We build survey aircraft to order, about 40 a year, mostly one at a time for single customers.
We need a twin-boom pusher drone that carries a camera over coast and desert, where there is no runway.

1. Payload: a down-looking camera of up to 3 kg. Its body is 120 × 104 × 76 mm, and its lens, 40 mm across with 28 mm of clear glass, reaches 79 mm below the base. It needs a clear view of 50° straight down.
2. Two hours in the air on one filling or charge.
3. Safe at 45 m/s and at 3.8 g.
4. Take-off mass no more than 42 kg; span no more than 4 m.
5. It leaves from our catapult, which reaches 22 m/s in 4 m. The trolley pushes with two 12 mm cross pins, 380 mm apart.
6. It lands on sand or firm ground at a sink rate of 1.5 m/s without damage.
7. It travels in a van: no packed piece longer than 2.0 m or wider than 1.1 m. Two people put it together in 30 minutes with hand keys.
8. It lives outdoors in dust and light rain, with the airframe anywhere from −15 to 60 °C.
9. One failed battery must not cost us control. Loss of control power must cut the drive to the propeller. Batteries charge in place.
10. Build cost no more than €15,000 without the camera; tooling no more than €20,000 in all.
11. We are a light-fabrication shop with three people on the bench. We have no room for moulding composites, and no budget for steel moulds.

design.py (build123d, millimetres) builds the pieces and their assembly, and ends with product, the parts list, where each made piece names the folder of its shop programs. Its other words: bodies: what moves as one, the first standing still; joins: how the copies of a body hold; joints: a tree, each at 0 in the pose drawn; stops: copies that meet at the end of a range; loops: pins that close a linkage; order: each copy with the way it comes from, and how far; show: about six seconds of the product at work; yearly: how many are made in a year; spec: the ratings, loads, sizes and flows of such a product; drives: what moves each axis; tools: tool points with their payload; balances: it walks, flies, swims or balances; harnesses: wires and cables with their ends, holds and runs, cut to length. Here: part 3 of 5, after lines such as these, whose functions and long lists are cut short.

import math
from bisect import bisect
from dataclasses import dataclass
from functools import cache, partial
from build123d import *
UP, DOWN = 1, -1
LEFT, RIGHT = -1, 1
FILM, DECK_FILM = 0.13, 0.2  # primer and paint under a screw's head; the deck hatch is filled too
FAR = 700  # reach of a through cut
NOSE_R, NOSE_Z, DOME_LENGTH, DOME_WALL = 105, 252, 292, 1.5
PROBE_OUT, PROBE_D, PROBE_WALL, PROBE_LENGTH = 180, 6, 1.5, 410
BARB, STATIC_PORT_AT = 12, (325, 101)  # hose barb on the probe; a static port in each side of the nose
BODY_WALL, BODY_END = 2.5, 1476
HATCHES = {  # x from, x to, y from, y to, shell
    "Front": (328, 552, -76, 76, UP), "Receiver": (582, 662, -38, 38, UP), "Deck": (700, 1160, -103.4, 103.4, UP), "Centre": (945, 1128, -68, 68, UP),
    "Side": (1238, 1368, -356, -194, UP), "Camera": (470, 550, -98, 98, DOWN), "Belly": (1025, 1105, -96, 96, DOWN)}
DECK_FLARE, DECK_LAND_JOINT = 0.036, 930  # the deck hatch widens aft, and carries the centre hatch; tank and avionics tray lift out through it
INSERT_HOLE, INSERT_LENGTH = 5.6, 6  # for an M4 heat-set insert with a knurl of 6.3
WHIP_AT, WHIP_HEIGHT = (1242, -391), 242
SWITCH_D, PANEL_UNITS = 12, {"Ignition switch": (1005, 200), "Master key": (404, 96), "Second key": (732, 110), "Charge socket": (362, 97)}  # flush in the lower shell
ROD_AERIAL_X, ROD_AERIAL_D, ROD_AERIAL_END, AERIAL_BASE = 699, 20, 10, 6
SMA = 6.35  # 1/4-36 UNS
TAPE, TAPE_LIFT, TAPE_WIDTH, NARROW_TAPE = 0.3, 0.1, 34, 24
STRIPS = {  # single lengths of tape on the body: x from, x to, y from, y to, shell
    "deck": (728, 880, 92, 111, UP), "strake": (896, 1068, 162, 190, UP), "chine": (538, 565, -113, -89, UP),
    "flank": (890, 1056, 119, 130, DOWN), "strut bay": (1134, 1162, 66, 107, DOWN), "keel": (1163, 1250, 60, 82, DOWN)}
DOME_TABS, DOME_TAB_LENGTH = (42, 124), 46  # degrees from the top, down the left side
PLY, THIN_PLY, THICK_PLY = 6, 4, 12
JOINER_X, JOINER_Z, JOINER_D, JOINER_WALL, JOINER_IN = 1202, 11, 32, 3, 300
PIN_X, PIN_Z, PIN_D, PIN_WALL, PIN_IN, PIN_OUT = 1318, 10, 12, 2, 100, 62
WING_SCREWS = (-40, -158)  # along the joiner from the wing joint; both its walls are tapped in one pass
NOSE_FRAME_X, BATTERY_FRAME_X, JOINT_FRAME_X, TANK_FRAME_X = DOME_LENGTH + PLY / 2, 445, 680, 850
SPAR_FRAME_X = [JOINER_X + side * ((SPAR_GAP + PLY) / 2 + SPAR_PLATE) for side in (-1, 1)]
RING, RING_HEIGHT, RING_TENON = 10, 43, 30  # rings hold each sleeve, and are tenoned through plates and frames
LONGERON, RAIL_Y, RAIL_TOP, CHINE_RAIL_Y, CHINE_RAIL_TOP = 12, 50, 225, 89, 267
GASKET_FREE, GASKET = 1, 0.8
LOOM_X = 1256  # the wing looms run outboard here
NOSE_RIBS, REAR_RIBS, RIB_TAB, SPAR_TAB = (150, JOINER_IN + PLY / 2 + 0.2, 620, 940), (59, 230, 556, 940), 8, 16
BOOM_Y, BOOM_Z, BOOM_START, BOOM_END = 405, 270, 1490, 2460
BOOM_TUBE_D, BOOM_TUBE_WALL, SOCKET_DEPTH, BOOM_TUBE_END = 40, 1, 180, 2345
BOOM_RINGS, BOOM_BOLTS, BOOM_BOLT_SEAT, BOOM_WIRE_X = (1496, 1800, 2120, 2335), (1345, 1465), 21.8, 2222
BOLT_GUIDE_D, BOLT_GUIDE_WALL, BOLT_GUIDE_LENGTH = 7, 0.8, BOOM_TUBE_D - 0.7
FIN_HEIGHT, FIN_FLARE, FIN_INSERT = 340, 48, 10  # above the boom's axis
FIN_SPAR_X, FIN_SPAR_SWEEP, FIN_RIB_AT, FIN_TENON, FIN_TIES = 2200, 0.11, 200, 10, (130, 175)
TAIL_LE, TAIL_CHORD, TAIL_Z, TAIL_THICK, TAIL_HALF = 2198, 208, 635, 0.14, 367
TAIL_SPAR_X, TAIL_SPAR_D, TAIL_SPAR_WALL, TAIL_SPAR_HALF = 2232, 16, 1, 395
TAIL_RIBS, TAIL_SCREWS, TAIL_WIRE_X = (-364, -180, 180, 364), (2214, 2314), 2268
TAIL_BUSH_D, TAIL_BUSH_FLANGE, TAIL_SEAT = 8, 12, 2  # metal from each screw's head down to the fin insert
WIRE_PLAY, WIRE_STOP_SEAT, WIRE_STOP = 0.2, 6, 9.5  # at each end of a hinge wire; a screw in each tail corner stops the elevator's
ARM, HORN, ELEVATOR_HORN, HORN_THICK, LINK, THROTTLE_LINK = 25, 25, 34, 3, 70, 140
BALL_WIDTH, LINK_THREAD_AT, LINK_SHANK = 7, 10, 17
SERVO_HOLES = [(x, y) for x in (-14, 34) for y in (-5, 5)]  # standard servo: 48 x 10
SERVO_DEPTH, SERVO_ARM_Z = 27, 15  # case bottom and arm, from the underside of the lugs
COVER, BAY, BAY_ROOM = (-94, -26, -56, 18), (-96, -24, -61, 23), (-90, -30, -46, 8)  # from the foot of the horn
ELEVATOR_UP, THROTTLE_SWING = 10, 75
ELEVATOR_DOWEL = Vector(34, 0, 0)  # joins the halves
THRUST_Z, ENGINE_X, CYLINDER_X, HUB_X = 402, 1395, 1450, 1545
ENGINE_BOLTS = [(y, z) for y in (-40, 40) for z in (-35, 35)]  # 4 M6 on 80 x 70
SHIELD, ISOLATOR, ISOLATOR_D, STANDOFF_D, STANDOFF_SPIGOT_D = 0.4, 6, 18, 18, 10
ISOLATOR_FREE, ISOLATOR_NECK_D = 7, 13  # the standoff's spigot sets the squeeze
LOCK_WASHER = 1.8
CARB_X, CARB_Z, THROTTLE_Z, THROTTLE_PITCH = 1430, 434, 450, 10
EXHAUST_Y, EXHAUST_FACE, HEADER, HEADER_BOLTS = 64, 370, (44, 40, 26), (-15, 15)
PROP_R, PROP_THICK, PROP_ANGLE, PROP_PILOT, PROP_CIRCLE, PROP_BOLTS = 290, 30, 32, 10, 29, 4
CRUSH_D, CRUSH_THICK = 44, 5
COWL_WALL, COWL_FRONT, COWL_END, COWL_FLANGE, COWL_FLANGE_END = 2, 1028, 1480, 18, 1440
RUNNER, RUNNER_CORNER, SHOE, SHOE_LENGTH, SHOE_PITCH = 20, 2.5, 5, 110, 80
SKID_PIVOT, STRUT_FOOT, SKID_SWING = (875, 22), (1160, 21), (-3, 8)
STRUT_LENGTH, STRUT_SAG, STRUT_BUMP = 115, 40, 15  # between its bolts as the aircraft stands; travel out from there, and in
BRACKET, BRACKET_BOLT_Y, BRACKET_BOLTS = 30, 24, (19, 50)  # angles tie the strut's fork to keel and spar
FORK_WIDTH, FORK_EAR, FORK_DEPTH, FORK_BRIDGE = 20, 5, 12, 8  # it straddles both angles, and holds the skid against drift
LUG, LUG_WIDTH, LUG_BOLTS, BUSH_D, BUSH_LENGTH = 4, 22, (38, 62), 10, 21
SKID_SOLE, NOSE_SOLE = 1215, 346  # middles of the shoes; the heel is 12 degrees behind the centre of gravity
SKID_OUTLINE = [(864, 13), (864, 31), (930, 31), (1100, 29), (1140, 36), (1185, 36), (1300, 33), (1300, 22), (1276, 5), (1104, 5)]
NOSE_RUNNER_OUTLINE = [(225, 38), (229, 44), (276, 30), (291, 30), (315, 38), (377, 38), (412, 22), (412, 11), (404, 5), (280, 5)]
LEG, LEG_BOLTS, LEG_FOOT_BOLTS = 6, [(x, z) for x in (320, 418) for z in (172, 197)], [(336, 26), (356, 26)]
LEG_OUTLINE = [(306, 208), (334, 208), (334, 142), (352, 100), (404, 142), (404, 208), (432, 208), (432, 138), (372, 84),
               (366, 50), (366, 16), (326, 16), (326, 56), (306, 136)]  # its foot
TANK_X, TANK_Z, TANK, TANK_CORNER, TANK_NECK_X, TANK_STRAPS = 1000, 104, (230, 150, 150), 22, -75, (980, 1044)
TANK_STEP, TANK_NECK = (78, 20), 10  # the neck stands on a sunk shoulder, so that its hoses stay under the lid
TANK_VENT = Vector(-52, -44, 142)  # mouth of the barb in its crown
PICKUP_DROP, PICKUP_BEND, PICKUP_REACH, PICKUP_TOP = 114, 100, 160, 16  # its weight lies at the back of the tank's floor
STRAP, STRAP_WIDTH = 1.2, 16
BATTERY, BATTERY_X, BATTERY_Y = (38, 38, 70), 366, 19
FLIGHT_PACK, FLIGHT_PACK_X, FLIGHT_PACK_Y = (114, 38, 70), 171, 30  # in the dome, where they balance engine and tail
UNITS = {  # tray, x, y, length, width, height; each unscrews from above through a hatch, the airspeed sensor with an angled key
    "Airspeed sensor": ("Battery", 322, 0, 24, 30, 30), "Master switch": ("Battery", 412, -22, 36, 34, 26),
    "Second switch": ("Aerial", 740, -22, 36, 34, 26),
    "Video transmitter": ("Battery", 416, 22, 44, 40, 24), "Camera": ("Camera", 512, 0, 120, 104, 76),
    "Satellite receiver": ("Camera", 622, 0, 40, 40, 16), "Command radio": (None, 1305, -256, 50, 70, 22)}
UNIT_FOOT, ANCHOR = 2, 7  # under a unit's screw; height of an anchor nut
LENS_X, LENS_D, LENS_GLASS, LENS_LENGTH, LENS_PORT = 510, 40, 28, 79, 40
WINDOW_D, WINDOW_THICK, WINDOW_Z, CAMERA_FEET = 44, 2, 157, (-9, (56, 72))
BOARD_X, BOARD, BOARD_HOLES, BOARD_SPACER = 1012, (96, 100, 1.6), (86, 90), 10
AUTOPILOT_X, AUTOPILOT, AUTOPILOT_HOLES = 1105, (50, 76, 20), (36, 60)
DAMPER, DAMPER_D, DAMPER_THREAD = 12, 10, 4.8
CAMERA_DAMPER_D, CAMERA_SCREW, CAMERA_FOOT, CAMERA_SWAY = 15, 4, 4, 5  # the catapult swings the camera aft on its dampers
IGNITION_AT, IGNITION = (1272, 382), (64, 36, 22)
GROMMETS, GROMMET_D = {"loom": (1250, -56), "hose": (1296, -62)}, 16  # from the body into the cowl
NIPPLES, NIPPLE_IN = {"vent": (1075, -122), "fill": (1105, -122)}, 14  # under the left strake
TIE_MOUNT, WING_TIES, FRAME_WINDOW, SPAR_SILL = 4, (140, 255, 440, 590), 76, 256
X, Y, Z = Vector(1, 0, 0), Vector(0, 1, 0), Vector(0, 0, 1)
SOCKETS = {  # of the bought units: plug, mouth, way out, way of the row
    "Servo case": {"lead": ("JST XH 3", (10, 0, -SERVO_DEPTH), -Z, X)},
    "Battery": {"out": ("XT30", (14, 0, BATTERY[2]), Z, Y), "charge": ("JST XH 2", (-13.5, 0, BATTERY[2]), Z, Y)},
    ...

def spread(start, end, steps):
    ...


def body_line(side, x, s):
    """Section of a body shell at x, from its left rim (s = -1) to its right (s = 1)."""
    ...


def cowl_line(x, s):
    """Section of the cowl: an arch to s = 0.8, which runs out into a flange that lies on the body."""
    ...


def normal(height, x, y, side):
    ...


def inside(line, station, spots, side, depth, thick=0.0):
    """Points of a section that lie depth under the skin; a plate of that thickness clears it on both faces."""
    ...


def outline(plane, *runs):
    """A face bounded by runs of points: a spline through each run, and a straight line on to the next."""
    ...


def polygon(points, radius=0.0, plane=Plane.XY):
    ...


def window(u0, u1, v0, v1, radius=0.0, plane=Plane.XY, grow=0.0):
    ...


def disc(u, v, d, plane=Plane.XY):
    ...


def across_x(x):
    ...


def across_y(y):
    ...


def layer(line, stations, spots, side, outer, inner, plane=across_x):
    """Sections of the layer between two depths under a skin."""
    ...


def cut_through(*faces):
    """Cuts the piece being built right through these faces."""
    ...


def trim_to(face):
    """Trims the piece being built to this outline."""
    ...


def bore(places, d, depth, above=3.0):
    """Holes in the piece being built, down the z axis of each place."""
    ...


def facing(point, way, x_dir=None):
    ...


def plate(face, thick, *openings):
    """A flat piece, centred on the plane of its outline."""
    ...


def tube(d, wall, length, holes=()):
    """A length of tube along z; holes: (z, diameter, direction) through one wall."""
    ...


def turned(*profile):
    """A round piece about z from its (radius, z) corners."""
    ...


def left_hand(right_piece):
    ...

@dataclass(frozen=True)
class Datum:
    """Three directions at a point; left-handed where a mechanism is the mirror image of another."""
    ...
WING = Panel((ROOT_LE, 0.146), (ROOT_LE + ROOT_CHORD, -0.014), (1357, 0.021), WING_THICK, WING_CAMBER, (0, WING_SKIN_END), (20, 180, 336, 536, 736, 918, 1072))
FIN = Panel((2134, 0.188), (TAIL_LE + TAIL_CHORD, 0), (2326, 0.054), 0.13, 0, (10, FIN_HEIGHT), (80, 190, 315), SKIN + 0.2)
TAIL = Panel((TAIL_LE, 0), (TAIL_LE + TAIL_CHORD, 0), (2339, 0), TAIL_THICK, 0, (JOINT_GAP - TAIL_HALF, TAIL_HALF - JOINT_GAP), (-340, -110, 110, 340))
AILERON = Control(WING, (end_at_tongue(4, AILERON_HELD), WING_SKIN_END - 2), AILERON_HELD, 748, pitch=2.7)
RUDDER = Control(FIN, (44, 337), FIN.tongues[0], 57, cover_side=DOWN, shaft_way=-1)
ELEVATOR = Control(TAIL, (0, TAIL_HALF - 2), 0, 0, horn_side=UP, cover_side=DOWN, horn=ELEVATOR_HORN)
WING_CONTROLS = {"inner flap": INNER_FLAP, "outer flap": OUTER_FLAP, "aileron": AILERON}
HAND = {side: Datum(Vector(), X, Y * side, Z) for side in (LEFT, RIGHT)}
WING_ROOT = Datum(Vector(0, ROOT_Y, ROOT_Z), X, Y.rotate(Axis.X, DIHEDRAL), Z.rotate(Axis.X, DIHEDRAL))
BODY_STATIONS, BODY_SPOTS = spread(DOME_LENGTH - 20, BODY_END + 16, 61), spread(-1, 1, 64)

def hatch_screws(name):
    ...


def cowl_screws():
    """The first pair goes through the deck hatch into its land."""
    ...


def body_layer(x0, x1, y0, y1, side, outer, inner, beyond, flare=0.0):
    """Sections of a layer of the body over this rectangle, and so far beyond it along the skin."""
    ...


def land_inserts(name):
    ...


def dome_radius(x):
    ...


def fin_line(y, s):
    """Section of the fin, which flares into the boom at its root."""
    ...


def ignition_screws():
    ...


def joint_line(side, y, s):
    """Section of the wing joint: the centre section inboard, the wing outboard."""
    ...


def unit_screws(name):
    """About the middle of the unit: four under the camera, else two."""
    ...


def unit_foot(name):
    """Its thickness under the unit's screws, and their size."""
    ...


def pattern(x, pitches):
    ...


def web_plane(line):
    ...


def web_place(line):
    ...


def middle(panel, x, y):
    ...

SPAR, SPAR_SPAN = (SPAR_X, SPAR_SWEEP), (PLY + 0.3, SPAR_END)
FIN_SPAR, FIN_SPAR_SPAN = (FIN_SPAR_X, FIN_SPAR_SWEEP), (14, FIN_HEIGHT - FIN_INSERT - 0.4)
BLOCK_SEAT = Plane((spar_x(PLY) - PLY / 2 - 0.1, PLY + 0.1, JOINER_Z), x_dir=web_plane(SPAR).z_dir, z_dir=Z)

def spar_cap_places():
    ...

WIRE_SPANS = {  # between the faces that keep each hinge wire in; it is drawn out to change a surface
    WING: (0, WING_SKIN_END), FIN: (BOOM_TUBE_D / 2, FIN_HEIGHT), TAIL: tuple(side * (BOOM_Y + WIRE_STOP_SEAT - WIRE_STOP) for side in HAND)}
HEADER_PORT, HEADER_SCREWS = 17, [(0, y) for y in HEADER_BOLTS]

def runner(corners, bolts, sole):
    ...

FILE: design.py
def make_belly_runner():
    return runner(SKID_OUTLINE, (SKID_PIVOT, STRUT_FOOT), SKID_SOLE)


LEG_POCKET = (LEG_FOOT_BOLTS[0][0] - 12.5, LEG_FOOT_BOLTS[1][0] + 12.5, LEG_FOOT_BOLTS[0][1] - 10, 60, 5.5)


def make_nose_runner():
    with BuildPart() as piece:
        add(runner(NOSE_RUNNER_OUTLINE, LEG_FOOT_BOLTS, NOSE_SOLE))
        extrude(window(*LEG_POCKET, across_y(LEG / 2)), RUNNER, dir=-Y, mode=Mode.SUBTRACT)
    return piece.part


def make_wear_shoe():
    with BuildPart() as shoe:
        with BuildSketch():
            RectangleRounded(SHOE_LENGTH, RUNNER, 6)
        extrude(amount=-SHOE)
        with GridLocations(SHOE_PITCH, 0, 2, 1):
            CounterSinkHole(4.5 / 2, 10 / 2, counter_sink_angle=90)
    return shoe.part


def make_nose_leg():
    return plate(polygon(LEG_OUTLINE, 5, Plane.XZ), LEG, *(disc(x, z, 6.4, Plane.XZ) for x, z in LEG_BOLTS + LEG_FOOT_BOLTS))


def make_skid_lug():
    with BuildPart() as lug:
        with BuildSketch(Plane.XZ):
            with Locations((0, LUG_BOLTS[1] / 2)):
                SlotCenterToCenter(LUG_BOLTS[1], LUG_WIDTH, rotation=90)
            Circle(BUSH_D / 2, mode=Mode.SUBTRACT)
            with Locations(*((0, z) for z in LUG_BOLTS)):
                Circle(6.4 / 2, mode=Mode.SUBTRACT)
        extrude(amount=LUG / 2, both=True)
    return lug.part


def bracket_holes(side):
    """Place and diameter, about the heel of the angle; the eye comes first."""
    keel, frame = (X, Y) if side == LEFT else (Y, X)
    eye = keel * (SPAR_FRAME_X[0] - PLY / 2 - STRUT_FOOT[0]) + Z * LUG_WIDTH / 2
    return [(facing(eye, -frame), BUSH_D), *((facing(eye + Z * up, -frame), 6.4) for up in LUG_BOLTS),
            *((facing(frame * (BRACKET_BOLT_Y - THICK_PLY / 2) + Z * (LUG_WIDTH / 2 + up), -keel), 6.4) for up in BRACKET_BOLTS)]


def strut_bracket(side):
    with BuildPart() as bracket:
        extrude(polygon([(0, 0), (BRACKET, 0), (BRACKET, LUG), (LUG, LUG), (LUG, BRACKET), (0, BRACKET)]), LUG_BOLTS[1] + LUG_WIDTH, dir=Z)
        for place, d in bracket_holes(side):
            bore([place], d, LUG + 1)
    return bracket.part


def make_left_strut_bracket():
    return strut_bracket(LEFT)


def make_right_strut_bracket():
    return strut_bracket(RIGHT)


def make_pivot_bush():
    outer, end = BUSH_D / 2 - 0.04, BUSH_LENGTH / 2
    return turned((3.1, -end), (outer - 0.3, -end), (outer, 0.3 - end), (outer, end - 0.3), (outer - 0.3, end), (3.1, end))


# ======== Sealing tape

def ring_tape(x):
    def around(station, depth):
        upper, lower = (inside(partial(body_line, side), station, BODY_SPOTS, side, depth) for side in (UP, DOWN))
        return lower[33:-1] + upper[::-1] + lower[1:32]

    with BuildPart() as tape:
        loft([outline(across_x(a), around(a, -TAPE_LIFT - TAPE), around(a, -TAPE_LIFT)[::-1]) for a in spread(x - TAPE_WIDTH / 2, x + TAPE_WIDTH / 2, 4)])
    return tape.part


def make_dome_tape():
    return ring_tape(DOME_LENGTH)


def make_joint_tape():
    return ring_tape(JOINT_FRAME_X + 12)


def hatch_tape(name):
    *box, side = HATCHES[name]
    with BuildPart() as tape:
        loft(body_layer(*box, side, -TAPE_LIFT - TAPE, -TAPE_LIFT, NARROW_TAPE / 2))
        loft(body_layer(*box, side, -2, 2, -NARROW_TAPE / 2), mode=Mode.SUBTRACT)
        if name == "Centre":  # the rest lies under the cowl
            split(bisect_by=across_x(COWL_FRONT + 2 * NARROW_TAPE), keep=Keep.BOTTOM)
        bore(hatch_screws(name), 8, 1)
    return tape.part


def make_front_hatch_tape():
    return hatch_tape("Front")


def make_receiver_hatch_tape():
    return hatch_tape("Receiver")


def make_centre_hatch_tape():
    return hatch_tape("Centre")


def make_side_hatch_tape():
    return hatch_tape("Side")


def make_camera_hatch_tape():
    return hatch_tape("Camera")


def make_belly_hatch_tape():
    return hatch_tape("Belly")


def strip(name, flare=0.0):
    with BuildPart() as tape:
        loft(body_layer(*STRIPS[name], -1.5 * TAPE_LIFT - TAPE, -1.5 * TAPE_LIFT, 0, flare))
    return tape.part


@cache
def make_right_deck_tape():
    with BuildPart() as tape:
        add(strip("deck", DECK_FLARE))
        bore(hatch_screws("Deck"), 8, 1)
    return tape.part


def make_left_deck_tape():
    return left_hand(make_right_deck_tape())


def make_strake_tape():
    return strip("strake")


def make_chine_tape():
    return strip("chine")


def make_flank_tape():
    return strip("flank")


def make_right_strut_bay_tape():
    return strip("strut bay")


def make_left_strut_bay_tape():
    return left_hand(strip("strut bay"))


def make_right_keel_tape():
    return strip("keel")


def make_left_keel_tape():
    return left_hand(strip("keel"))


def make_dome_tab_tape():
    """About the axis of the nose."""
    end, arc = DOME_LENGTH - TAPE_WIDTH / 2 - 0.2, math.degrees(NARROW_TAPE / NOSE_R)
    stations = ((end - DOME_TAB_LENGTH, 0), (end, 0), (end, TAPE), (end - DOME_TAB_LENGTH, TAPE))
    with BuildPart() as tape:
        revolve(polygon([(x, dome_radius(x) + TAPE_LIFT / 2 + lift) for x, lift in stations], plane=Plane.XZ).rotate(Axis.X, -arc / 2), Axis.X, arc)
    return tape.part


def make_rudder_cover_tape():
    """Along the front and the lower edge of the cover."""
    datum, (x0, x1, y0, y1) = RUDDER.datum(), COVER
    corners = [(x0 - 18, y0 - 36), (x0, y0 - 36), (x0, y1), (x1 - 24, y1), (x1 - 24, y1 + 7), (x0 - 18, y1 + 7)]
    with BuildPart() as tape:
        loft(layer(lambda y, s: (fin_line(y, s)[0], -fin_line(y, s)[1]), spread(26, 170, 24), spread(0.4, 0.85, 10), DOWN, -TAPE_LIFT - TAPE, -TAPE_LIFT, across_y))
        trim_to(polygon([tuple(datum.at(x, y, 0))[:2] for x, y in corners]))
    return tape.part


@cache
def make_right_cowl_tape():
    with BuildPart() as tape:
        loft(layer(cowl_line, spread(COWL_FRONT, COWL_FLANGE_END, 20), spread(0.76, 1, 6), UP, -TAPE_LIFT - TAPE, -TAPE_LIFT))
        bore(cowl_screws(), 8, 1, above=2 * COWL_WALL)
    return tape.part


def make_left_cowl_tape():
    return left_hand(make_right_cowl_tape())


@cache
def make_right_wing_tape():
    def around(y, depth):
        upper, lower = (inside(partial(joint_line, side), y, spread(0, 0.865, 18), side, depth) for side in (UP, DOWN))
        return upper[::-1] + lower[1:]

    with BuildPart() as tape:
        loft([outline(across_y(y), around(y, -2 * TAPE_LIFT - TAPE), around(y, -2 * TAPE_LIFT)[::-1]) for y in (-TAPE_WIDTH / 2, -0.6, TAPE_WIDTH / 2)], ruled=True)
    return tape.part


def make_left_wing_tape():
    return left_hand(make_right_wing_tape())


@cache
def make_right_corner_tape():
    inboard, foot, sections = TAIL_HALF - BOOM_Y + 8, BOOM_Z + FIN_HEIGHT - TAIL_Z, []
    for s in spread(0.04, 1, 20):
        x = TAIL_LE + TAIL_CHORD * s * s
        runs = []
        for lift in (TAPE_LIFT + TAPE, TAPE_LIFT):
            flat, upright = (panel.height(x, y, UP) + lift / normal(partial(panel.height, side=UP), x, y, UP).Z for panel, y in ((TAIL, 0), (FIN, FIN_HEIGHT)))
            runs.append([[(inboard, flat)], [(upright * math.sin(a), flat * math.cos(a)) for a in spread(0, math.pi / 2, 6)], [(upright, foot)]])
        sections.append(outline(across_x(x), *runs[0], *(run[::-1] for run in reversed(runs[1]))))
    with BuildPart() as tape:
        loft(sections)
    return tape.part


def make_left_corner_tape():
    return left_hand(make_right_corner_tape())


# ======== Bought units

def block(x0, x1, y0, y1, z0, z1, radius=0.0, mode=Mode.ADD):
    add(Solid.extrude(window(x0, x1, y0, y1, radius, Plane.XY.offset(z0)), Z * (z1 - z0)), mode=mode)


def rod(start, way, d, length):
    add(Solid.make_cylinder(d / 2, length, Plane(start, z_dir=way)))


def sockets(name):
    """The sockets of the unit being built."""
    for plug, mouth, out, row in SOCKETS.get(name, {}).values():
        if plug == "SMA":
            rod(mouth, -out, SMA, 7)
            continue
        pins = int(plug.split()[-1]) if "JST" in plug else 2
        size = (1.25 * pins + 1.5, 4.4, 3) if "GH" in plug else (2.5 * pins + 2.5, 5.9, 5) if "XH" in plug else (10.4, 5.4, 6)
        add(Solid.make_box(*size, Plane(facing(mouth, out, row) * Pos(-size[0] / 2, -size[1] / 2, -size[2]))), mode=Mode.SUBTRACT)


def servo_spline(play=0.0):
    """25-tooth servo spline."""
    return polygon([tuple((X * (2.95 - 0.25 * (k % 2) + play)).rotate(Axis.Z, 7.2 * k))[:2] for k in range(50)])


def make_servo_case():
    with BuildPart() as case:
        block(-10, 30, -10, 10, -SERVO_DEPTH, 9, 1.5)
        block(-17, 37, -9, 9, 0, 2.5, 1.5)
        rod((0, 0, 9), Z, 13, 1.5)
        bore([Pos(0, 0, 10.5)], 6.06, 7)
        cut_through(*(disc(x, y, 3.3) for x, y in SERVO_HOLES))
        sockets("Servo case")
    return case.part


def make_servo_output():
    with BuildPart() as shaft:
        rod((0, 0, 3.6), Z, 6, 7)
        extrude(servo_spline().translate(Z * 10.6), 3.9, dir=Z)
        bore([Pos(0, 0, 14.5)], 3, 6)
    return shaft.part

def make_servo_arm():
    with BuildPart() as arm:
        with BuildSketch():
            Polygon((0, -5), (ARM, -3.5), (ARM, 3.5), (0, 5), align=None)
            with Locations((ARM, 0)):
                Circle(3.5)
        extrude(amount=HORN_THICK / 2, both=True)
        rod((0, 0, -4), Z, 10, 4 + HORN_THICK / 2)
        extrude(servo_spline(0.02).translate(Z * -4), 3.5, dir=Z, mode=Mode.SUBTRACT)
        cut_through(disc(0, 0, 3.2), disc(ARM, 0, 3))
    return arm.part


def make_ball_link():
    with BuildPart() as link:
        Cylinder(4.2, 4)
        rod((LINK_SHANK, 0, 0), -X, 5.5, LINK_SHANK - 3.4)
        Hole(5.06 / 2)
        bore([facing((LINK_SHANK, 0, 0), X)], 3, 9)
    return link.part


def make_link_ball():
    end = BALL_WIDTH / 2
    return turned((1.55, -end), (3, -end), (3, -2.05), (2.5, -2.05), (2.5, 2.05), (3, 2.05), (3, end), (1.55, end))


def make_pushrod():
    return turned((0, 0), (0, 2 * LINK_THREAD_AT - LINK), (1.5, 2 * LINK_THREAD_AT - LINK), (1.5, 0))


def make_throttle_rod():
    return turned((0, 0), (0, 2 * LINK_THREAD_AT - THROTTLE_LINK), (1.5, 2 * LINK_THREAD_AT - THROTTLE_LINK), (1.5, 0))


PLUG_CAP, PLUG_LEAD_WAY = Vector(CYLINDER_X, 112, THRUST_Z), Vector(-1, -0.2, 0.1).normalized()


def make_engine():
    """Flat twin, about its crankshaft at the face of its mount."""
    barrel, carb, port = CYLINDER_X - ENGINE_X, CARB_X - ENGINE_X, EXHAUST_FACE - THRUST_Z
    with BuildPart() as cylinder:
        rod((barrel, 20, 0), Y, 44, 66)
        for y in range(36, 80, 6):
            extrude(window(barrel - 30, barrel + 30, -30, 30, 13, across_y(y)), 2, dir=Y)
        extrude(window(barrel - 30, barrel + 30, -30, 30, 13, across_y(83)), 5, dir=Y)
        for z in range(-24, 25, 8):
            reach = 29 - z * z / 120
            block(barrel - reach, barrel + reach, 84, 101, z - 1, z + 1, 3.5)
        block(barrel - 15, barrel + 15, EXHAUST_Y - 20, EXHAUST_Y + 20, port, -15, 4)
        rod((barrel, 86, 0), Y, 15, 32)
        rod((barrel, PLUG_CAP.Y, 0), PLUG_LEAD_WAY, 9, 14)
        bore([facing((barrel, EXHAUST_Y, port), -Z)], HEADER_PORT, 14)
        bore([facing((barrel, EXHAUST_Y + y, port), -Z) for y in HEADER_BOLTS], 4, 12)
    with BuildPart() as engine:
        extrude(window(-48, 48, -43, 43, 8, Plane.YZ), 12, dir=X)
        cut_through(*(disc(y, z, 56, Plane.YZ) for y, z in ((62, 0), (-62, 0), (0, 61), (0, -61))), *(disc(y, z, 6, Plane.YZ) for y, z in ENGINE_BOLTS))
        revolve(polygon([(10, 0), (10, 31), (80, 31), (98, 19), (132, 17), (132, 0)]), Axis.X)
        add([cylinder.part, cylinder.part.mirror(Plane.XZ)])
        block(carb - 19, carb + 19, -19, 19, 15, CARB_Z - THRUST_Z + 4, 4)
        block(carb - 15, carb + 15, -15, 15, 30, 64, 3)
        rod((carb, 0, 64), Z, 22, 8)
        rod((carb - 15, -10, 56), -X, 4, 8)
        bore([facing((132, 0, 0), X)], 17.06, 60)
        bore([facing((carb, 15, THROTTLE_Z - THRUST_Z), Y)], 5.06, 26)
    return engine.part


def make_crankshaft():
    hub = HUB_X - ENGINE_X
    with BuildPart() as shaft:
        add(turned((0, 72.2 - hub), (8.5, 72.2 - hub), (8.5, 132.3 - hub), (19, 132.3 - hub), (CRUSH_D / 2, -12), (CRUSH_D / 2, 0),
                   (PROP_PILOT / 2 - 0.05, 0), (PROP_PILOT / 2 - 0.05, PROP_THICK + CRUSH_THICK + 4), (0, PROP_THICK + CRUSH_THICK + 4)))
        bore(PolarLocations(PROP_CIRCLE / 2, PROP_BOLTS, 45).locations, 5, 13, above=0)
    return shaft.part


def make_throttle_lever():
    with BuildPart() as lever:
        with BuildSketch(Plane.XZ):
            with Locations((0, -HORN / 2)):
                SlotCenterToCenter(HORN, 8, rotation=90)
            with Locations((0, -HORN)):
                Circle(3 / 2, mode=Mode.SUBTRACT)
        extrude(amount=HORN_THICK / 2, both=True)
        rod((0, 0, 0), Y, 7, 2.9)
        rod((0, 0, 0), Y, 5, 28.8)
    return lever.part


def make_air_filter():
    return turned((0, 8), (10.6, 8), (10.6, 1), (11.2, 0), (13, 0), (13, 8), (14, 9), (14, 26), (11, 29), (0, 29))


def make_isolator():
    hole, neck, flange = STANDOFF_SPIGOT_D / 2, ISOLATOR_NECK_D / 2, ISOLATOR_D / 2
    return turned((hole, -THICK_PLY / 2), (neck, -THICK_PLY / 2), (neck, 0), (flange, 0), (flange, ISOLATOR_FREE), (hole, ISOLATOR_FREE))


def make_exhaust_gasket():
    return plate(window(-15, 15, -20, 20, 4), GASKET_FREE, disc(0, 0, HEADER_PORT), *(disc(*spot, 4.3) for spot in HEADER_SCREWS))


def make_ignition_box():
    length, width, height = IGNITION
    with BuildPart() as box:
        block(-length / 2, length / 2, -width / 2, width / 2, 0, height, 3)
        bore([facing((x - IGNITION_AT[0], 0, 0), -Z) for x, _ in ignition_screws()], 3, 6)
        sockets("Ignition box")
    return box.part


def screw_wells(spots, foot, screw=3):
    """Counterbored holes for button screws in the unit being built."""
    bore([Pos(*spot, foot) for spot in spots], screw + 0.3, foot)
    bore([Pos(*spot, foot) for spot in spots], 2 * screw + 0.5, 0, above=FAR)


def unit(name):
    """A cased unit with its sockets and screw wells."""
    *_, length, width, height = UNITS[name]
    with BuildPart() as case:
        block(-length / 2, length / 2, -width / 2, width / 2, 0, height, 3)
        chamfer(case.edges().group_by(Axis.Z)[-1], 1.5)
        screw_wells(unit_screws(name), *unit_foot(name))
        sockets(name)
    return case.part


AIRSPEED_PORT, STATIC_INLET = Vector(-20, 0, NOSE_Z - RAIL_TOP - THIN_PLY), Vector(0, 23, 12)


def make_master_switch():
    return unit("Master switch")


def make_second_switch():
    return unit("Second switch")


def make_airspeed_sensor():
    with BuildPart() as sensor:
        add(unit("Airspeed sensor"))
        for mouth, out in ((AIRSPEED_PORT, -X), *((hand.at(*STATIC_INLET), hand.y) for hand in HAND.values())):
            rod(mouth, -out, 4, 9)
            bore([facing(mouth, out)], 2, 8)
    return sensor.part


def make_camera():
    with BuildPart() as camera:
        add(unit("Camera"))
        rod((LENS_X - UNITS["Camera"][1], 0, 0), -Z, LENS_D, LENS_LENGTH)
        bore([facing((LENS_X - UNITS["Camera"][1], 0, -LENS_LENGTH), -Z)], LENS_GLASS, 1)
    return camera.part


def make_camera_window():
    return turned((0, 0), (WINDOW_D / 2, 0), (WINDOW_D / 2, WINDOW_THICK), (0, WINDOW_THICK))


def make_satellite_receiver():
    return unit("Satellite receiver")


def make_video_transmitter():
    return unit("Video transmitter")


def make_command_radio():
    return unit("Command radio")


def make_autopilot():
    length, width, height = AUTOPILOT
    with BuildPart() as case:
        block(-length / 2, length / 2, -width / 2, width / 2, 0, height, 4)
        chamfer(case.edges().group_by(Axis.Z)[-1], 2)
        screw_wells(pattern(0, AUTOPILOT_HOLES), UNIT_FOOT)
        sockets("Autopilot")
    return case.part


def bobbin(d, screw):
    r, low, high = screw / 2, DAMPER_THREAD, DAMPER - DAMPER_THREAD
    return turned((0, low), (r, low), (r, 0), (d / 2, 0), (d / 2, DAMPER), (r, DAMPER), (r, high), (0, high))


def make_damper():
    return bobbin(DAMPER_D, 3)


def make_camera_damper():
    return bobbin(CAMERA_DAMPER_D, CAMERA_SCREW)


def make_board_spacer():
    with BuildPart() as spacer:
        with BuildSketch():
            RegularPolygon(5.5 / 2, 6, major_radius=False)
            Circle(3 / 2, mode=Mode.SUBTRACT)
        extrude(amount=BOARD_SPACER)
    return spacer.part


def make_power_board():
    with BuildPart() as board:
        with BuildSketch():
            RectangleRounded(*BOARD[:2], 3)
            with GridLocations(*BOARD_HOLES, 2, 2):
                Circle(3.2 / 2, mode=Mode.SUBTRACT)
        extrude(amount=BOARD[2])
    return board.part


def cell_pack(name, length, width, height):
    with BuildPart() as pack:
        block(-length / 2, length / 2, 0.1 - width / 2, width / 2 - 0.1, 0, height, 6)
        fillet(pack.edges().group_by(Axis.Z)[-1], 1.5)
        sockets(name)
    return pack.part


def make_battery():
    return cell_pack("Battery", *BATTERY)


def make_flight_battery():
    return cell_pack("Flight battery", *FLIGHT_PACK)


def strap(half, bottom, top, lower_radius, upper_radius):
    def loop(grow):
        face = window(-half, half, bottom, top, 0, Plane.YZ, grow)
        face = face.fillet_2d(lower_radius + grow, face.vertices().group_by(Axis.Z)[0])
        return face.fillet_2d(upper_radius + grow, face.vertices().group_by(Axis.Z)[-1])

    return plate(loop(STRAP), STRAP_WIDTH, loop(0.02))


def make_battery_strap():
    return strap(2 * BATTERY_Y + 0.2, -THIN_PLY, BATTERY[2], 0.2, 1.5)


def make_flight_battery_strap():
    return strap(FLIGHT_PACK[0] / 2 + 0.1, -THIN_PLY, FLIGHT_PACK[2], 0.2, 1.5)


def make_tank_strap():
    return strap(TANK[1] / 2, -THIN_PLY, TANK[2], 0.02, TANK_CORNER)


def tank_body(wall):
    length, width, height = (size - 2 * wall for size in TANK)
    with BuildPart() as body:
        for start, drop in ((0, TANK_STEP[1]), (TANK_STEP[0] - TANK_CORNER / 2, 0)):
            box = Solid.make_box(length - start, width, height - drop, Plane((start - length / 2, -width / 2, wall)))
            add(box.fillet(TANK_CORNER - wall, box.edges()))
    return body.part


def make_fuel_tank():
    shoulder = TANK[2] - TANK_STEP[1]
    with BuildPart() as tank:
        add(tank_body(0))
        add(tank_body(2), mode=Mode.SUBTRACT)
        rod((TANK_NECK_X, 0, shoulder - 1), Z, 34, TANK_NECK + 1)
        bore([Pos(TANK_NECK_X, 0, shoulder + TANK_NECK)], 28, 20)
        rod(TANK_VENT, X, 4, 15)
        rod(TANK_VENT + X, X, 4.8, 2)
        bore([facing(TANK_VENT, -X)], 2.5, 16)
    return tank.part


STOPPER_TUBES = {"feed": (5, 5), "fill": (-5, -5)}
STOPPER_ELBOWS, ELBOW_REACH = {"feed": (X, 13), "fill": ((-X - Y).normalized(), 9)}, 16  # the way each tube points, and its height


def elbow_end(name):
    way, height = STOPPER_ELBOWS[name]
    return Vector(*STOPPER_TUBES[name], height) + way * ELBOW_REACH


def make_tank_stopper():
    with BuildPart() as stopper:
        add(turned((0, -12), (13.5, -12), (15.5, -9), (15.5, 0), (17, 0), (17, 2), (0, 2)))  # as spread by its screw, in a neck of 28
        for name, (x, y) in STOPPER_TUBES.items():
            way, height = STOPPER_ELBOWS[name]
            with BuildLine() as path:
                FilletPolyline((x, y, -24), (x, y, height), elbow_end(name), radius=6)
            sweep(disc(x, y, 4, Plane.XY.offset(-24)), path.line)
            rod(elbow_end(name) - way, -way, 4.8, 2)  # barb, behind which the hose is wired on
            sweep(disc(x, y, 3, Plane.XY.offset(-24)), path.line, mode=Mode.SUBTRACT)
    return stopper.part


def make_fuel_pickup():
    with BuildPart() as pickup:
        with BuildLine(Plane.XZ):
            FilletPolyline((0, 0), (0, -PICKUP_DROP), (PICKUP_REACH - 20, -PICKUP_DROP), radius=PICKUP_BEND)
        with BuildSketch():
            Circle(6 / 2)
            Circle(3.2 / 2, mode=Mode.SUBTRACT)
        sweep()
        rod((PICKUP_REACH, 0, -PICKUP_DROP), -X, 12, 22)
        bore([facing((PICKUP_REACH, 0, -PICKUP_DROP), X)], 3.2, 23)
    return pickup.part


def make_strut_body():
    """Its fork is clamped on a bush that turns in the angles; unbolted, it drops out through the belly."""
    gland, chamber, half, gap = -21 - STRUT_SAG - STRUT_BUMP, 17, FORK_WIDTH / 2, BUSH_LENGTH / 2
    with BuildPart() as strut:
        block(-half, half, -gap - FORK_EAR, gap + FORK_EAR, -FORK_DEPTH - FORK_BRIDGE, FORK_WIDTH, 4)
        trim_to(window(-half, half, gland, half, 8, Plane.XZ))
        cut_through(window(-gap, gap, -FORK_DEPTH, FORK_WIDTH, 1, Plane.YZ), disc(0, 0, 6.2, Plane.XZ), disc(0, 0, chamber))
        bellows = [(13 - 2.5 * (k % 2), gland - 7 + 4 * k) for k in range(13)]
        add(turned((5.04, gland - 7), *bellows, (12, -FORK_DEPTH), (0, -FORK_DEPTH), (0, -15), (chamber / 2, -15), (chamber / 2, gland), (5.04, gland)))
    return strut.part


def make_strut_rod():
    top = STRUT_LENGTH - STRUT_BUMP - 15
    with BuildPart() as strut:
        add(turned((0, 7), (7, 7), (7, 15), (5, 15), (5, top - 6), (8.46, top - 6), (8.46, top), (0, top)))
        rod((0, -10.2, 0), Y, 20, 20.4)
        cut_through(disc(0, 0, BUSH_D, Plane.XZ))
    return strut.part


def make_whip_aerial():
    return turned((0, -11), (SMA / 2, -11), (SMA / 2, 0), (7, 0), (7, 4), (5, 7), (5, 42), (3, 46), (2.5, 60), (1, 62), (1, WHIP_HEIGHT - 12), (3, WHIP_HEIGHT - 11), (3, WHIP_HEIGHT), (0, WHIP_HEIGHT))


def make_aerial_base():
    r = ROD_AERIAL_D / 2
    return turned((0, -AERIAL_BASE - 9), (3, -AERIAL_BASE - 9), (3, -AERIAL_BASE), (r, -AERIAL_BASE), (r, 0), (SMA / 2, 0), (SMA / 2, 12), (0, 12))


def make_rod_aerial():
    end, r = ROD_AERIAL_END + AERIAL_BASE - RAIL_TOP, ROD_AERIAL_D / 2
    return turned((0, end), (r - 4, end), (r - 2, end + 3), (r, end + 110), (r, 0), (3, 0), (3, -11), (0, -11))


def make_ignition_switch():
    r = SWITCH_D / 2
    with BuildPart() as switch:
        add(turned((0, -20), (r - 1, -20), (r - 1, -10), (r, -10), (r, 0), (r + 2, 0), (r + 1, 1.5), (0, 1.5)))
        block(-3, 3, -0.6, 0.6, -8, 2, mode=Mode.SUBTRACT)
    return switch.part


def make_master_key():
    return make_ignition_switch()


def make_second_key():
    return make_master_key()


def make_charge_socket():
    """With its cap on."""
    r = SWITCH_D / 2
    return turned((0, -16), (r - 0.5, -16), (r - 0.5, -10), (r, -10), (r, 0), (r + 2, 0), (r + 2, 2), (r + 1, 3), (0, 3))


def make_wing_socket():
    with BuildPart() as socket:
        block(-10, 10, -5, 5, -16, 2)
        block(-13, 13, -6, 6, 0, 1.5)
        block(-8.2, 8.2, -3.6, 3.6, -5, 2, mode=Mode.SUBTRACT)
    return socket.part


def make_tie_mount():
    with BuildPart() as mount:
        block(-6, 6, -6, 6, 0, 1.2, 1.5)
        block(-3.5, 3.5, -2, 2, 1.2, TIE_MOUNT)
        block(-1.8, 1.8, -3, 3, 1.2, 2.8, mode=Mode.SUBTRACT)
    return mount.part


def make_grommet():
    neck = GROMMET_D / 2 - 0.05
    return turned((6.5, -4), (7.5, -5), (neck + 1, -5), (neck + 2, -4), (neck + 2, -3), (neck, -3), (neck, 0), (neck + 2, 0), (neck + 2, 1), (neck + 1, 2), (7.5, 2), (6.5, 1))


def make_vent_nipple():
    return turned((1.2, -NIPPLE_IN), (2, -NIPPLE_IN), (2, -7), (3, -7), (3, 0), (6, 0), (5, 2), (1.2, 2))


def make_static_port():
    return turned((0.6, -NIPPLE_IN), (2, -NIPPLE_IN), (2, -7), (3, -7), (3, 0), (6, 0), (5, 0.6), (0.6, 0.6))


def make_probe_barb():
    shank = PROBE_D / 2 - PROBE_WALL - 0.05
    return turned((0.9, -10), (shank, -10), (shank, 0), (PROBE_D / 2, 0), (PROBE_D / 2, 3), (1.7, 3), (1.7, BARB - 4), (2.1, BARB - 4), (1.5, BARB), (0.9, BARB))


def make_filler_valve():
    return turned((1.2, -NIPPLE_IN), (2, -NIPPLE_IN), (2, -7), (3, -7), (3, 0), (7, 0), (7, 3), (6, 4), (3, 4), (3, 1), (1.2, 1))


def make_anchor_nut():
    return turned((2, -ANCHOR), (4, -ANCHOR), (4, -1), (9, -1), (9, 0), (2, 0))


def make_small_anchor_nut():
    return turned((1.5, -ANCHOR), (3, -ANCHOR), (3, -1), (6, -1), (6, 0), (1.5, 0))


# ======== Standard fasteners

def socket_screw(d, length, head, key):
    """head: its (radius, z) corners from the bearing face up."""
    with BuildPart() as screw:
        add(turned((0, -length), (0.39 * d, -length), (d / 2, 0.12 * d - length), *head, (0, head[-1][1])))
        with BuildSketch(Plane.XY.offset(head[-1][1])):
            RegularPolygon(key / 2, 6, major_radius=False)
        extrude(amount=-key / 2, mode=Mode.SUBTRACT)
    return screw.part


def cap_screw(d, length):
    across, key = {4: (7, 3), 5: (8.5, 4), 6: (10, 5)}[d]
    return socket_screw(d, length, [(d / 2, 0), (across / 2, 0), (across / 2, 0.9 * d), (0.45 * across, d)], key)


def button_screw(d, length):
    return socket_screw(d, length, [(d / 2, 0), (0.95 * d, 0), (0.95 * d, 0.08 * d), (0.86 * d, 0.22 * d), (0.42 * d, 0.55 * d)], {3: 2, 4: 2.5}[d])


def tapping_screw(d, length):
    with BuildPart() as screw:
        add(turned((0, -length), (0.1 * d, -length), (d / 2, 0.8 * d - length), (d / 2, 0), (0.95 * d, 0), (0.95 * d, 0.48 * d), (0.62 * d, 0.83 * d), (0, 0.83 * d)))
        with Locations((0, 0, 0.83 * d)):
            Box(d, d / 5, 0.8 * d, mode=Mode.SUBTRACT)
            Box(d / 5, d, 0.8 * d, mode=Mode.SUBTRACT)
    return screw.part


def nut(d, flats, height, collar=0.0):
    with BuildPart() as piece:
        with BuildSketch():
            RegularPolygon(flats / 2, 6, major_radius=False)
        extrude(amount=height)
        if collar:
            rod((0, 0, height), Z, 0.9 * flats, collar)
        Hole(d / 2)
    return piece.part


def make_cap_screw_m4x35():
    return cap_screw(4, 35)


def make_cap_screw_m5x35():
    return cap_screw(5, 35)


def make_cap_screw_m5x40():
    return cap_screw(5, 40)


def make_cap_screw_m5x45():
    return cap_screw(5, 45)


def make_cap_screw_m5x55():
    return cap_screw(5, 55)


def make_cap_screw_m6x20():
    return cap_screw(6, 20)


def make_cap_screw_m6x30():
    return cap_screw(6, 30)


def make_cap_screw_m6x40():
    return cap_screw(6, 40)


def make_cap_screw_m6x70():
    return cap_screw(6, 70)


def make_cap_screw_m6x80():
    return cap_screw(6, 80)


def make_button_screw_m3x6():
    return button_screw(3, 6)


def make_button_screw_m3x8():
    return button_screw(3, 8)


def make_button_screw_m3x10():
    return button_screw(3, 10)


def make_button_screw_m4x8():
    return button_screw(4, 8)


def make_button_screw_m4x12():
    return button_screw(4, 12)


def make_shoe_screw():
    return socket_screw(4, 12, [(2, -2.48), (4.48, 0)], 2.5)


def make_set_screw():
    return socket_screw(3, 4, [(1.5, 0)], 1.5)


def make_cover_screw():
    return tapping_screw(2.2, 6.5)


def make_servo_screw():
    return tapping_screw(2.9, 9.5)


def make_tray_screw():
    return tapping_screw(2.9, 13)


def make_lock_nut_m5():
    return nut(5, 8, 4.7, 1.5)


def make_lock_nut_m6():
    return nut(6, 10, 5.2, 1.8)


def make_thin_nut_m3():
    return nut(3, 5.5, 1.5)


def make_switch_nut():
    return nut(SWITCH_D, 14, 2.5)


def make_lock_washer_m4():
    return tube(7.6, 1.6, LOCK_WASHER)


def make_lock_washer_m5():
    return tube(9, 1.8, LOCK_WASHER)


def make_thin_nut_m6():
    return nut(6, 10, 3.2)


def make_washer_m6():
    return tube(18, 5.8, 1.6)


def make_washer_m5():
    return tube(10, 2.35, 1)


def make_aerial_nut():
    return nut(SMA, 8, 2)


def make_insert_m4():
    return turned((2, -INSERT_LENGTH), (INSERT_HOLE / 2, -INSERT_LENGTH), (INSERT_HOLE / 2, 0), (2, 0))


def make_elevator_dowel():
    return turned((0, 0), (1.6, 0), (2, 0.6), (2, 39.4), (1.6, 40), (0, 40))


# ======== Where each copy lies, what holds it, and when it goes in

PLACES, BODIES, JOINS, JOINTS, LOOPS, DRIVES, SERVOS, TIES = {}, {"airframe": []}, [], [], [], [], {}, {}
SIDE_NAME = {LEFT: "left", RIGHT: "right"}
SERVO_RATED, SERVO_PEAK, SERVO_SPEED = 3, 4, 300  # N m, degrees a second; at 45 m/s the air asks 0.9 N m of a servo at most


def put(name, location=Location(), body="airframe", bonded_to=()):
    PLACES.setdefault(name, []).append(location)
    copy = f"{name}-{len(PLACES[name])}"
    BODIES.setdefault(body, []).append(copy)
    join("glue", copy, *bonded_to)
    return copy


def join(how, copy, *others):
    JOINS.extend([copy, other, how] for other in others)


def step(copies, way=None, travel=60):
    copies = [copies] if isinstance(copies, str) else list(copies)
    return {"put": copies} if way is None else {"put": copies, "from": list(way), "travel": travel}


def group(name, steps, way, travel):
    return [{"group": name, "steps": steps}, step("@" + name, way, travel)]


def axis_of(place):
    return Plane(place).z_dir


def driven_in(name, places, body="airframe", travel=15):
    """Steps for screws or nuts, each along its own axis; those that are parallel go in together."""
    batches = {}
    for place in places:
        batches.setdefault(tuple(round(v, 5) for v in axis_of(place)), []).append(put(name, place, body))
    return [step(copies, way, travel) for way, copies in batches.items()]


def locked(steps, part):
    """The screws of these steps go into the part with medium-strength thread locker."""
    join("glue", part, *(copy for each in steps for copy in each["put"]))  # a key undoes it
    return steps


def on_lock_washers(size, length, places, body="airframe"):
    return (driven_in(f"Lock washer M{size}", places, body)
            + driven_in(f"Cap screw M{size}x{length}", [place * Pos(0, 0, LOCK_WASHER) for place in places], body, length + 5))


def bolted(size, length, spots, y0, y1, body="airframe"):
    """Bolts along y through (x, z), from their heads at y0 to their lock nuts at y1."""
    way = Y * math.copysign(1, y1 - y0)
    return (driven_in(f"Cap screw M{size}x{length}", [facing((x, y0, z), -way) for x, z in spots], body, length + 2)
            + driven_in(f"Lock nut M{size}", [facing((x, y1, z), way, Z) for x, z in spots], body))


def inserts(piece, places, depth):
    steps = driven_in("Insert M4", [place * Pos(0, 0, -depth) for place in places])
    join("press", piece, *(copy for each in steps for copy in each["put"]))
    return steps


def wound(copy):
    return {"put": [copy], "in_place": "wound"}  # also for tape that is only laid along a seam


def tie_mounts(name, base, points, out, along):
    """A row of mounts for one loom's cable ties, stuck to a flat face."""
    TIES[name] = [put("Tie mount", facing(point, out, along), bonded_to=[base]) for point in points]
    return step(TIES[name], out, 8)


def spar_ties(name, spar, panel, line, datum, stations):
    face = web_plane(line)
    points = [datum.at(*Vector(x := line[0] + line[1] * y, y, middle(panel, x, y)) + face.z_dir * PLY / 2) for y in stations]
    return tie_mounts(name, spar, points, datum.way(*face.z_dir), datum.way(*face.x_dir))


def hinge(name, on, at, axis, **more):
    JOINTS.append({"name": name, "type": "hinge", "on": on, "moves": name, "at": list(at), "axis": list(axis), **more})


def linkage(name, lever, datum, travel, link=LINK, reach=HORN, angle=0.0, speed=SERVO_SPEED):
    """Servo, arm and pushrod for the horn at this datum, which is drawn at angle.
    Gives the servo's copies, and the steps that put in its arm, its screws and the rod."""
    horn_tip = -reach * complex(math.sin(math.radians(angle)), math.cos(math.radians(angle)))
    diagonal = horn_tip + link
    opening = math.acos((ARM ** 2 + abs(diagonal) ** 2 - link ** 2) / (2 * ARM * abs(diagonal)))
    arm_way = diagonal / abs(diagonal) * complex(math.cos(opening), -math.sin(opening))
    beside = (HORN_THICK + BALL_WIDTH) / 2
    eyes = [Vector(tip.real, beside, tip.imag) for tip in (ARM * arm_way - link, horn_tip)]
    along, axis = (eyes[1] - eyes[0]).normalized(), datum.z.cross(datum.x)
    arm_body, rod_body = f"{name} servo", f"{name} rod"

    arm_place = datum.place(facing((-link, 0, 0), Y, (arm_way.real, 0, arm_way.imag)))
    case = put("Servo case", datum.place(facing((-link, -SERVO_ARM_Z, 0), Y, X)))
    output = put("Servo output", arm_place * Pos(0, 0, -SERVO_ARM_Z), arm_body)
    arm = put("Servo arm", arm_place, arm_body)
    arm_steps = [step(arm, datum.y, 10), *locked(driven_in("Button screw M3x6", [arm_place * Pos(0, 0, HORN_THICK / 2)], arm_body), output)]
    screw_steps = driven_in("Servo screw", [datum.place(facing((x - link, 2.5 - SERVO_ARM_Z, z), Y)) for x, z in SERVO_HOLES])

    rod_steps, pin_steps = [step(put("Pushrod" if link == LINK else "Throttle rod", datum.place(facing(eyes[1] - along * LINK_THREAD_AT, along)), rod_body))], []
    for eye, way, body, part in zip(eyes, (along, -along), (arm_body, name), (arm, lever)):
        place = datum.place(facing(eye, Y, way))
        rod_steps.append(step(put("Thin nut M3", datum.place(facing(eye + way * LINK_SHANK, way, Y)), rod_body), datum.way(*-way), 12))
        rod_steps.append(step([put("Ball link", place, rod_body), put("Link ball", place, body)], datum.way(*-way), 10))
        pin_steps += locked(driven_in("Button screw M3x10", [place * Pos(0, 0, BALL_WIDTH / 2)], body, 11), part)

    hinge(name, "airframe", datum.origin, axis, range=[end - angle for end in travel])
    hinge(arm_body, "airframe", datum.at(-link, -8, 0), axis)
    hinge(rod_body, arm_body, datum.at(*eyes[0]), axis)
    LOOPS.append({"between": [rod_body, name], "at": list(datum.at(*eyes[1])), "axis": list(axis)})
    gain = reach / ARM
    DRIVES.append({"joint": name, "by": [case, output], "rated": round(SERVO_RATED * gain, 1), "peak": round(SERVO_PEAK * gain, 1), "speed": round(speed / gain), "brake": False})
    SERVOS[name] = case
    return [case, output], arm_steps, screw_steps, group(f"{name} link", rod_steps, -datum.z, 30) + pin_steps


def servo_bay(name, control, panel_datum, cover_name, travel, angle=0.0, speed=SERVO_SPEED):
    """Steps that screw a servo to its cover, the cover into the skin, and the rod to arm and horn."""
    datum, outward = panel_datum.carry(control.datum()), panel_datum.z * control.cover_side
    servo, arm_steps, screw_steps, rod_steps = linkage(name, next(copy for copy in BODIES[name] if "horn" in copy.lower()), datum, travel, reach=control.horn, angle=angle, speed=speed)
    cover = put(cover_name, panel_datum.place(control.seat()))
    bench = [step(servo), *arm_steps, step(cover, datum.z * -control.cover_side * control.horn_side), *screw_steps]
    return group(f"{name} drive", bench, outward, 70) + driven_in("Cover screw", [panel_datum.place(p * Pos(0, 0, FILM)) for p in control.cover_screws()]) + rod_steps


def hinged_web(name, piece, panel, datum, bonded_to, way, travel=60):
    """The rear web with its hinge tongues."""
    web = put(piece, datum.place(web_place(panel.web_line())), bonded_to=bonded_to)
    tongues = [put("Hinge tongue", datum.carry(panel.hinge_datum(y)).place(), bonded_to=[web]) for y in panel.tongues]
    return group(f"{name} web", [step(web), step(tongues, -datum.carry(panel.hinge_datum(0)).x, 30)], way, travel)


def hinge_wire_step(piece, panel, datum, way):
    axis = datum.carry(panel.hinge_datum(WIRE_SPANS[panel][0] + WIRE_PLAY))
    return step(put(piece, facing(axis.origin, axis.y)), axis.y * way, panel.span[1] - panel.span[0] + 80)


def hung_surface(name, piece, control, datum):
    surface = put(piece, datum.place(control.seat()), name)
    foot = datum.carry(control.datum())
    return group(f"{name} with horn", [step(surface), step(put("Horn", foot.place(), name, [surface]), -foot.z, 30)], datum.carry(control.panel.hinge_datum(0)).x, 100)


def wing(side):
    name, datum = SIDE_NAME[side], HAND[side].carry(WING_ROOT)
    title = name.capitalize()
    lower = put(f"{title} lower skin", datum.place())
    upper = put(f"{title} upper skin", datum.place(), bonded_to=[lower])  # the wing cures at 40 C, so that its skins lie taut below that
    skins = [lower, upper]
    web = put("Spar web", datum.place(web_place(SPAR)))
    caps = [put("Spar cap", datum.place(place), bonded_to=[web, skin]) for place, skin in zip(spar_cap_places(), skins)]
    root = put("Wing root rib", datum.place(Pos(0, PLY / 2, 0)), bonded_to=[*skins, web])
    box = put("Joiner block", facing(datum.at(*BLOCK_SEAT.origin), datum.z * side, datum.way(*BLOCK_SEAT.x_dir)), bonded_to=[web, root])
    noses = [put(f"Nose rib {letter}", datum.place(Pos(0, y, 0)), bonded_to=[*skins, box if y < JOINER_IN else web]) for letter, y in zip("ABCD", NOSE_RIBS)]
    rears = [put(f"Rear rib {letter}", datum.place(Pos(0, y, 0)), bonded_to=[*skins, web]) for letter, y in zip("ABCD", REAR_RIBS)]
    join("glue", noses[1], box)
    frames = [put(f"{title} {surface} frame", datum.place(control.seat()), bonded_to=skins) for surface, control in WING_CONTROLS.items()]
    web_steps = hinged_web(f"{name} wing", "Wing rear web", WING, datum, skins, datum.z)
    bench = [step(web), step(caps[0], -datum.z), step(caps[1], datum.z), step(root, -datum.way(*BLOCK_SEAT.y_dir), 20), step(box, -datum.x, 150), step(noses, -datum.x), step(rears, datum.x)]
    steps = [step(lower), wound(put(f"{title} nose lap", datum.place(), bonded_to=skins)), *group(f"{name} spar", bench, datum.z, 60), *web_steps, step(frames, datum.z),
             step(put("Main joiner", datum.place(facing((JOINER_X, -JOINER_IN, JOINER_Z), Y, Z)), bonded_to=[root, box]), -datum.y, JOINER_IN + 10),
             step(put("Rear joiner", datum.place(facing((PIN_X, -PIN_IN, PIN_Z), Y)), bonded_to=[root, rears[0]]), -datum.y, PIN_OUT + 10),
             step(put("Wing socket", datum.place(facing((LOOM_X, 0, 13), -Y, X)), bonded_to=[root]), -datum.y, 30),
             spar_ties(f"{name} wing", web, WING, SPAR, datum, WING_TIES), step(upper, datum.z), step(put(f"{title} wing tip", datum.place(), bonded_to=skins), datum.y, 30)]
    for surface, control in WING_CONTROLS.items():
        steps += hung_surface(f"{name} {surface}", f"{title} {surface}", control, datum)
    steps.append(hinge_wire_step("Wing hinge wire", WING, datum, -1))
    for surface, control in WING_CONTROLS.items():
        travel, speed = ((-20, 20), SERVO_SPEED) if control == AILERON else ((0, 30), 30)
        steps += servo_bay(f"{name} {surface}", control, datum, f"{title} {surface} cover", travel, speed=speed)
    return [*group(f"{name} wing", steps, datum.y, JOINER_IN + 20),
            *driven_in("Cap screw M5x40", [datum.place(Pos(JOINER_X, y, JOINER_Z + RING_HEIGHT / 2)) for y in WING_SCREWS], travel=70),
            wound(put(f"{title} wing tape", datum.place(), bonded_to=skins))]


FIN_DATUM = {side: Datum(Vector(0, side * BOOM_Y, BOOM_Z), X, Z, -Y) for side in HAND}
TAIL_DATUM = Datum(Vector(0, 0, TAIL_Z), X, Y, Z)


def boom(side):
    name, datum = SIDE_NAME[side], FIN_DATUM[side]
    first = put("Boom right shell", datum.place())
    second = put("Boom left shell", datum.place(), bonded_to=[first])
    shells = [first, second]
    spine = put("Boom tube", datum.place(facing((BOOM_START - SOCKET_DEPTH, 0, 0), X, Y)))
    rings = [put(f"{kind} boom ring", datum.place(facing((x, 0, 0), X)), bonded_to=[spine, *shells]) for kind, x in zip(("Front", "Middle", "Rear", "Rear"), BOOM_RINGS)]
    spar = put("Fin spar", datum.place(web_place(FIN_SPAR)), bonded_to=[spine, *shells])
    insert = put("Fin insert", datum.place(Pos(0, FIN_HEIGHT - FIN_INSERT / 2, 0)), bonded_to=[spar, *shells])
    inner = [put("Fin rib", datum.place(Pos(0, FIN_RIB_AT, 0)), bonded_to=shells), put("Rudder frame", datum.place(RUDDER.seat()), bonded_to=shells)]
    guides = [put("Bolt guide", datum.place(Pos(x, 0, -BOLT_GUIDE_LENGTH / 2)), bonded_to=[spine]) for x in BOOM_BOLTS]
    bench = [step(spine), step(rings[:3], X, 900), step(spar, X, 200), step(insert, datum.way(*web_plane(FIN_SPAR).x_dir), 20),
             *hinged_web(f"{name} fin", "Fin rear web", FIN, datum, [spine, *shells], X), step(rings[3], X), step(guides, datum.z),
             step(put("Boom grommet", datum.place(facing((BOOM_WIRE_X, 0, 0), X, Y))), Z, 15)]
    steps = [step(first), *group(f"{name} boom tube", bench, datum.z, 60), step(inner, datum.z),
             spar_ties(f"{name} fin", spar, FIN, FIN_SPAR, datum, FIN_TIES[:1 + (side == LEFT)]), step(second, datum.z),
             *hung_surface(f"{name} rudder", "Rudder", RUDDER, datum), hinge_wire_step("Rudder hinge wire", FIN, datum, 1),
             *servo_bay(f"{name} rudder", RUDDER, datum, "Rudder cover", (-25, 25))]
    cover, seat = f"Rudder cover-{len(PLACES['Rudder cover'])}", BOOM_BOLT_SEAT + 1
    steps += [step(put("Arm blister", datum.place(RUDDER.seat()), bonded_to=[cover]), -datum.z, 30), wound(put("Rudder cover tape", datum.place(), bonded_to=[first]))]
    return [*group(f"{name} boom", steps, X, SOCKET_DEPTH + 20),
            *driven_in("Washer M5", [facing((x, side * BOOM_Y + way * BOOM_BOLT_SEAT, BOOM_Z), Y * way) for x in BOOM_BOLTS for way in HAND]),
            *bolted(5, 55, [(x, BOOM_Z) for x in BOOM_BOLTS], side * (BOOM_Y + seat), side * (BOOM_Y - seat))]

def tailplane():
    datum = TAIL_DATUM
    lower = put("Tail lower skin", datum.place())
    upper = put("Tail upper skin", datum.place(), bonded_to=[lower])
    skins = [lower, upper]
    spar = put("Tail spar", datum.place(facing((TAIL_SPAR_X, -TAIL_SPAR_HALF, 0), Y)))
    ribs = [put("Tail rib", datum.place(Pos(0, y, 0)), bonded_to=[spar, *skins]) for y in TAIL_RIBS]
    web_steps = hinged_web("tail", "Tail rear web", TAIL, datum, skins, Z)
    steps = [step(lower), *group("tail spar", [step(spar), step(ribs, Y, 2 * TAIL_SPAR_HALF)], Z, 40), *web_steps, step(put("Elevator frame", datum.place(ELEVATOR.seat()), bonded_to=skins), Z),
             tie_mounts("tail", "Tail rear web-1", [datum.at(TAIL.web_line()[0] - THIN_PLY / 2, y, 0) for y in (-270, -95)], -X, Y), step(upper, Z)]
    steps += [step(put(f"{SIDE_NAME[side].capitalize()} tail corner", Pos(TAIL_LE, side * BOOM_Y, TAIL_Z), bonded_to=[spar, rib]), Y * side) for side, rib in ((LEFT, ribs[0]), (RIGHT, ribs[-1]))]
    steps.append(step([put("Tail bush", facing((x, side * BOOM_Y, TAIL_Z), -Z), bonded_to=[f"{name.capitalize()} tail corner-1"]) for x in TAIL_SCREWS for side, name in SIDE_NAME.items()], Z))

    raised = datum.place(ELEVATOR.seat()) * Rot(0, -ELEVATOR_UP, 0)
    foot = datum.carry(ELEVATOR.datum()).pitched(ELEVATOR_UP)
    halves = [put(f"{title} elevator half", raised, "elevator") for title in ("Right", "Left")]
    join("glue", *halves)
    bench = [step(halves[0]), step(put("Elevator dowel", raised * facing(ELEVATOR_DOWEL - Y * 20, Y), "elevator", halves), -Y),
             step(put("Elevator horn", foot.place(), "elevator", halves), -Y), step(halves[1], -Y)]
    steps += [*group("elevator with horn", bench, X, 100), hinge_wire_step("Elevator hinge wire", TAIL, datum, 1),
              *driven_in("Servo screw", [facing((TAIL.hinge[0], side * (BOOM_Y + WIRE_STOP_SEAT), TAIL_Z), Y * side) for side in HAND]),
              *servo_bay("elevator", ELEVATOR, datum, "Elevator cover", (-20, 20), ELEVATOR_UP)]
    return [*group("tailplane", steps, Z, 60), *driven_in("Cap screw M5x35", [Pos(x, side * BOOM_Y, TAIL_Z + TAIL_SEAT) for x in TAIL_SCREWS for side in HAND], travel=50),
            *(wound(put(f"{title} corner tape", Pos(0, side * BOOM_Y, TAIL_Z), bonded_to=[f"{title} tail corner-1"])) for side, title in ((LEFT, "Left"), (RIGHT, "Right")))]


LOWER = put("Lower shell")
UPPER = put("Upper shell", bonded_to=[LOWER])
SHELLS = {DOWN: LOWER, UP: UPPER}
PLAIN_HATCHES = {UP: ("Front", "Receiver", "Side"), DOWN: ("Camera", "Belly")}


def land_steps(piece, places, skin, side):
    ledge = put(piece, bonded_to=[skin])
    return group(piece.lower(), [step(ledge), *inserts(ledge, places, BODY_WALL + 0.2)], Z * -side, 120)


def lands(side):
    return [each for name in PLAIN_HATCHES[side] for each in land_steps(f"{name} land", land_inserts(name), SHELLS[side], side)]


def through_skin(name, nut_name, place, lift, sealant=0.3):
    """A fitting from outside, and its nut from inside."""
    return driven_in(name, [place * Pos(0, 0, lift)], travel=25) + driven_in(nut_name, [place * Pos(0, 0, -BODY_WALL - sealant) * Rot(180, 0, 0)], travel=18)
